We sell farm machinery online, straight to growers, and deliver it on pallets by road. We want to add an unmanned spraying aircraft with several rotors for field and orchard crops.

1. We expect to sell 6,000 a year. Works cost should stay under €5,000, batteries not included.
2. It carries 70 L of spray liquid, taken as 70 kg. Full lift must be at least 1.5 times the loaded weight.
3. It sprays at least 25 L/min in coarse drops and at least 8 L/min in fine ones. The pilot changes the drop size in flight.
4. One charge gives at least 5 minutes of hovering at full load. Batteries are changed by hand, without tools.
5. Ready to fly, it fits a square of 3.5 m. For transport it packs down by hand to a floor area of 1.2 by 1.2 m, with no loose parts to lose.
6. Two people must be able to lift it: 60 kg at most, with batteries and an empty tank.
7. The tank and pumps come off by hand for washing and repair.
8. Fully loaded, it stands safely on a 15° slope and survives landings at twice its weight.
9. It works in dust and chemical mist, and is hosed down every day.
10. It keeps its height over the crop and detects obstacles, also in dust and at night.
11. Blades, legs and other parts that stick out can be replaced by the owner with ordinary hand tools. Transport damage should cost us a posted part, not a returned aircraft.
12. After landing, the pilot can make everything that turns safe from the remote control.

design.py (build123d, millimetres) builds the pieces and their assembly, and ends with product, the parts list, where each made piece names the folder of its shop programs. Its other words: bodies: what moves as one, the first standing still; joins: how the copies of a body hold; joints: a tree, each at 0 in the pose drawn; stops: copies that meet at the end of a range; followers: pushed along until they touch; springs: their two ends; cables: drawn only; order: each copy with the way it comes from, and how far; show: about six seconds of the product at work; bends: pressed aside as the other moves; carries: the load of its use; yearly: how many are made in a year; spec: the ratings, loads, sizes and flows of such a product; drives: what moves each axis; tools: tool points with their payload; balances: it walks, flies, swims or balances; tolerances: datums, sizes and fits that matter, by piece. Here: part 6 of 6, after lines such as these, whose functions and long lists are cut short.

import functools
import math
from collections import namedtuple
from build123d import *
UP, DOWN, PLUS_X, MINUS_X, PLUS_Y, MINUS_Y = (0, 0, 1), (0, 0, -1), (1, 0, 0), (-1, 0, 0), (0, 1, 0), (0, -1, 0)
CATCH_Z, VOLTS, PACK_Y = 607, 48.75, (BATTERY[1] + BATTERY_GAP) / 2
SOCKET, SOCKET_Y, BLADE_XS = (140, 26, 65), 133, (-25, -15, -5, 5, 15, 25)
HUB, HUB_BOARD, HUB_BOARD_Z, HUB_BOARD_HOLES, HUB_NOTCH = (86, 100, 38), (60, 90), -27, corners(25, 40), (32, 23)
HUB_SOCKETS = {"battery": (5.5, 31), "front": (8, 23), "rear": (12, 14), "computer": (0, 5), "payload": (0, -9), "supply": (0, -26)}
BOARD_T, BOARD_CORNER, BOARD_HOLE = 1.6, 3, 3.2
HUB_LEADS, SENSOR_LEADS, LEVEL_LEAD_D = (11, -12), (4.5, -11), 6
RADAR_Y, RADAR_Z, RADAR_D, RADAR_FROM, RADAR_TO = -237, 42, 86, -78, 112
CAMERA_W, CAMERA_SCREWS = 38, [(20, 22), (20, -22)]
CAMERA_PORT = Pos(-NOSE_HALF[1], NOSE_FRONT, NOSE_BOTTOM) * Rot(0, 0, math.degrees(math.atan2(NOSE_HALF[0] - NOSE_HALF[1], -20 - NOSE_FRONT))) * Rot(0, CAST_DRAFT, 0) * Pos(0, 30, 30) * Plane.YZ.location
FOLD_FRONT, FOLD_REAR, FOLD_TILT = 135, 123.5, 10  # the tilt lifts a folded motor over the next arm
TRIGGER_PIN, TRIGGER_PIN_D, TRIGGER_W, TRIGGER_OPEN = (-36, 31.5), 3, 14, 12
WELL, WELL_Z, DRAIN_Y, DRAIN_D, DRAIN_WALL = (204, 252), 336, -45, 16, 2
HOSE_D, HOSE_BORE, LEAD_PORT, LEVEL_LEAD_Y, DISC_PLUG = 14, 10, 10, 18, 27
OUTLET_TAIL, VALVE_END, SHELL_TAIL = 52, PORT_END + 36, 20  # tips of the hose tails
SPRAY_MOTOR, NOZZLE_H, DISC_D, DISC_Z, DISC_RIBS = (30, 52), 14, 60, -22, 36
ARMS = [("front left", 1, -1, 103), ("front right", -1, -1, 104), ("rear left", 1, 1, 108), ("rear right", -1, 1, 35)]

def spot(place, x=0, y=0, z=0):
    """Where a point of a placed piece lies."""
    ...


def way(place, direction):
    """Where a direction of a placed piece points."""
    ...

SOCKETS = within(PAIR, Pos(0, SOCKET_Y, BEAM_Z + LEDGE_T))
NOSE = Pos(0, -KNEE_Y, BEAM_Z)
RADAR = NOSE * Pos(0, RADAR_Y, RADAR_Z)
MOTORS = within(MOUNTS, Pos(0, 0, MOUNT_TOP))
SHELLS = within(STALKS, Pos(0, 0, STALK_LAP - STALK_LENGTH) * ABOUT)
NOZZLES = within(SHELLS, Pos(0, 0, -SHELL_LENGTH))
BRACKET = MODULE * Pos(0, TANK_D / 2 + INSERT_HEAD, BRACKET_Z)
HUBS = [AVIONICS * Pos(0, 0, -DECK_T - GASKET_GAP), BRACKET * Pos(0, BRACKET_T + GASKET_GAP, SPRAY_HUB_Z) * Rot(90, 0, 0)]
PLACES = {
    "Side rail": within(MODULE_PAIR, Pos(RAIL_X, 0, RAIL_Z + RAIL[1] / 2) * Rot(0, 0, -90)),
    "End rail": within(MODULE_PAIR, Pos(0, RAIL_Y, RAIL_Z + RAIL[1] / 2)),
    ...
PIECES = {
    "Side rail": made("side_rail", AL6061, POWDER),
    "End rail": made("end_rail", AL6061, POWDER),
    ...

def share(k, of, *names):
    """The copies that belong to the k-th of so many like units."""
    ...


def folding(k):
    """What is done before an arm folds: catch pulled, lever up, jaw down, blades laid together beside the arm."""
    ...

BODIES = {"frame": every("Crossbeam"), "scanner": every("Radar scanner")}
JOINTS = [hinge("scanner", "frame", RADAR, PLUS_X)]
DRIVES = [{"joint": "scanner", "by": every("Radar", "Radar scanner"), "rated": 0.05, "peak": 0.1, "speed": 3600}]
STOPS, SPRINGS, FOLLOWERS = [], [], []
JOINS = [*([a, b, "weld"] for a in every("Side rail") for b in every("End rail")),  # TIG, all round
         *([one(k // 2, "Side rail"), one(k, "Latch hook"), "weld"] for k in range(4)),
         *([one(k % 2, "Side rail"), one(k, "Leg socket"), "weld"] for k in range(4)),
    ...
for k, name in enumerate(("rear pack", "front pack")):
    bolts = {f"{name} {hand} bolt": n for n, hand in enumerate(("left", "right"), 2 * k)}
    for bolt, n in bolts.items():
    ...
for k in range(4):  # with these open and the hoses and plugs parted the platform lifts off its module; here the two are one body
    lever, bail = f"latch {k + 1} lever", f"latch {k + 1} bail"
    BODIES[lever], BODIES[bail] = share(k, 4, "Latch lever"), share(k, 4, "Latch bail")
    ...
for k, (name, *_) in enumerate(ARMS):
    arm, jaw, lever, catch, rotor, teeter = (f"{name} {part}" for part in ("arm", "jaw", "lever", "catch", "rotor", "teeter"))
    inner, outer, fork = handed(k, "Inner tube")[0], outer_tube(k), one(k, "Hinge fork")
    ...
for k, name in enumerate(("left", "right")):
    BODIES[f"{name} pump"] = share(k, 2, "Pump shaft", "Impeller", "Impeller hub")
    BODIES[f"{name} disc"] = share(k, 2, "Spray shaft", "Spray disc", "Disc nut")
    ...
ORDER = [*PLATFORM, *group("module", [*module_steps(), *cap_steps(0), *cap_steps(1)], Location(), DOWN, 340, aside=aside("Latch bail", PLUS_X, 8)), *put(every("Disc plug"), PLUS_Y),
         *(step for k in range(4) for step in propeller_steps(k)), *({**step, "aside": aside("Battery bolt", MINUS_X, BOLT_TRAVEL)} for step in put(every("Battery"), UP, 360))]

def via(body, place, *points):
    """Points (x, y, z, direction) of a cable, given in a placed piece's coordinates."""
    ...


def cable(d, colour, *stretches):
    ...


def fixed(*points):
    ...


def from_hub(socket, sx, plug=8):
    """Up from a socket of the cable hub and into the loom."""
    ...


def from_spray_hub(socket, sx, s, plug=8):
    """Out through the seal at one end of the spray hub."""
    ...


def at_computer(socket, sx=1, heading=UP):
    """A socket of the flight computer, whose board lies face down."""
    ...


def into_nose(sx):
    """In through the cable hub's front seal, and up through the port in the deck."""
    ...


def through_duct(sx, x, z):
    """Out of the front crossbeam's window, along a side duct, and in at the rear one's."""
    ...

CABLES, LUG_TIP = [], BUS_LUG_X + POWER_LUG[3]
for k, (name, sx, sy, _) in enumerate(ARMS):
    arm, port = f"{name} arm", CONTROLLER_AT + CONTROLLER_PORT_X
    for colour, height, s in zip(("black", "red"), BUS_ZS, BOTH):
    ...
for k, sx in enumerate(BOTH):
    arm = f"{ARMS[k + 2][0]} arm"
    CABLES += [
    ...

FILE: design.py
CABLES += [
    cable(3, "black", from_hub("battery", 1), fixed((40, -210, 556, (1, 0.6, -0.3)), (84, -170, 544, (0.3, 1, -0.2))), via("frame", SOCKETS[1], (-SOCKET[0] / 2, 6, 6, PLUS_X))),
    cable(3, "black", from_hub("battery", -1), fixed((-40, -196, 556, (-1, 0.5, -0.2))), through_duct(-1, 118, 541), via("frame", SOCKETS[0], (-SOCKET[0] / 2, -6, 6, PLUS_X))),
    cable(8, "black", from_hub("payload", 0, 15), fixed((40, -194, 566, (1, 0.5, -0.2))), through_duct(1, 118, 541), fixed((92, 150, 544, (-0.5, 1, 0)), (78, 174, 546, (-0.9, 1, 0.3)), (36, 194, 567, (-1, 0.3, 0.2))),
          via("frame", PLACES["Payload plug"][0], (0, 0, -10, UP))),
    cable(8, "black", from_spray_hub("payload", 0, 1, 14), fixed((0, 310, 535, UP)), via("frame", PLACES["Payload plug"][0], (0, 0, 30, DOWN))),
    cable(LEVEL_LEAD_D, "black", from_spray_hub("level", 0, -1, 10),
          via("frame", BRACKET, (0, LEVEL_LEAD_Y, 0, DOWN), (0, -30, -40, MINUS_Y), (0, -204, -40, MINUS_Y)),
          via("frame", PLACES["Level sensor"][0], (0, 19, -10, MINUS_Y))),
    cable(5, "black", via("frame", RADAR, (0, RADAR_D / 2, 0, PLUS_Y)), into_nose(1), at_computer("radar")),
    cable(5, "black", via("frame", RADAR, (RADAR_FROM - CAMERA_W / 2 - 4, RADAR_D / 2, 0, PLUS_Y)), via("frame", NOSE * CAMERA_PORT, (0, 0, 0, UP)),
          via("frame", NOSE, (-24, -170, 48, PLUS_X)), into_nose(-1), at_computer("camera")),
    cable(6, "black", via("frame", HUBS[0], (*HUB_SOCKETS["computer"], HUB_BOARD_Z + BOARD_T, UP)), at_computer("hub"))]


def running(turns):
    return {drive["joint"]: 360 * turns for drive in DRIVES}


STOWED = {joint: angle + (1800 if "rotor" in joint else 0) for k in range(4) for joint, angle in folding(k).items()}

product = {
    "name": "Agricultural spraying quadcopter, 70 L",
    "yearly": 6000,
    "pieces": PIECES,
    "bodies": BODIES,
    "joins": JOINS,  # screws into metal have thread-locker, which is not listed
    "tolerances": {"together": [["Side beam", "Crossbeam"]]},
    "joints": JOINTS,
    "stops": STOPS,
    "springs": SPRINGS,
    "followers": FOLLOWERS,
    "bends": [[buffer, share(k, 4, "Clamp plate")[1]] for k in range(4) for buffer in share(k, 4, "Teeter buffer")],
    "drives": DRIVES,
    "tools": [{"on": "Tank-1", "at": [0, 0, WELL_Z], "payload_kg": 70}],
    "balances": True,
    # 48.75 V rail: both packs in parallel, each behind its own switch and fuse; 330 A hovering, 820 A for seconds. The sockets' bus bars are tied by a 16 mm2 link in each duct.
    #   Rotor motors: bus bars, two 16 mm2 silicone leads (82 A hovering, 205 A peak), controller board, three 16 mm2 phase leads (171 A rated, 285 A peak), all on bullet plugs.
    #     No brake or encoder: the board reads the phase voltages. It loses 80 W at the rated torque, which warms it by 35 K in the downwash.
    #   Cable hub: two 6 mm2 leads from the front bus bars, the plus one a fusible link. Spray hub: payload lead and plug from the cable hub, 22 A (40 A peak, fuse 40 A), CAN and the arming line.
    #   Pump motors (4 A, fuse 10 A) and disc motors (7 A, fuse 15 A): a four-core lead each from the spray board, with supply, set speed and speed signal. Level sensor: 5 V from that board.
    #     A disc's rated torque throws 15 litres a minute at 6000 rpm (coarse drops) and 5 litres at 16000 rpm (fine drops); the spray board keeps flow times speed within that.
    # 12 V rail: a converter and fuse of its own on the hub board, 0.5 A, for the flight computer alone, over an eight-core lead.
    # 24 V rail: a second converter and fuse on the hub board, 2 A, over the same lead; radar (CAN) and cameras with lamp (USB) each have a fuse and a lead from the computer.
    # Batteries: a data lead from each socket to the cable hub puts charge, current and temperature on the CAN bus; a divider there gives the computer the rail's voltage too.
    # Radio: each mast has two coaxial leads, one to its RTK receiver; the left one's second goes to the 868 MHz command radio, the right one's to the 2.4 GHz video radio.
    # Stopping: the remote control, or the loss of its signal after a landing, drops the arming line. That cuts the gate drivers' 12 V in each controller and gates off the spray motors' set speeds.
    # The boards are coated, and the port under each controller is shut with silicone round its leads; neither is drawn
    "cables": CABLES,
    "order": ORDER,
    "show": [{"move": running(5), "seconds": 3.5, "steady": True},
             {"move": {f"{arm[0]} catch": TRIGGER_OPEN for arm in ARMS}, "seconds": 0.2},
             {"move": {joint: angle for joint, angle in STOWED.items() if "rotor" in joint or "lever" in joint}, "seconds": 0.6},
             {"move": {joint: angle for joint, angle in STOWED.items() if "blade" in joint or "jaw" in joint}, "seconds": 0.9},
             {"move": {f"{arm[0]} arm": FOLD_FRONT for arm in ARMS[:2]}, "seconds": 1},
             {"move": {f"{arm[0]} arm": FOLD_REAR for arm in ARMS[2:]}, "seconds": 1}],
    "carries": [{"on": ["Tank-1"], "newtons": 690}],
    "spec": {"grams": 54000, "volts": VOLTS, "watts": 16000,
             "size": [None, None, 765],  # the hubs stand that high, the tips of the leaning blades higher; width and length depend on where the blades point
             "flows": [{"of": "water", "bar": 0.5, "in": spot(shell, z=SHELL_TAIL - 2), "out": spot(nozzle, 0, 7.4, 1 - NOZZLE_H)} for shell, nozzle in zip(SHELLS, NOZZLES)],
             "loads": [{"on": "Yoke-1", "newtons": 540, "way": way(MOTORS[0], UP)}]},
}
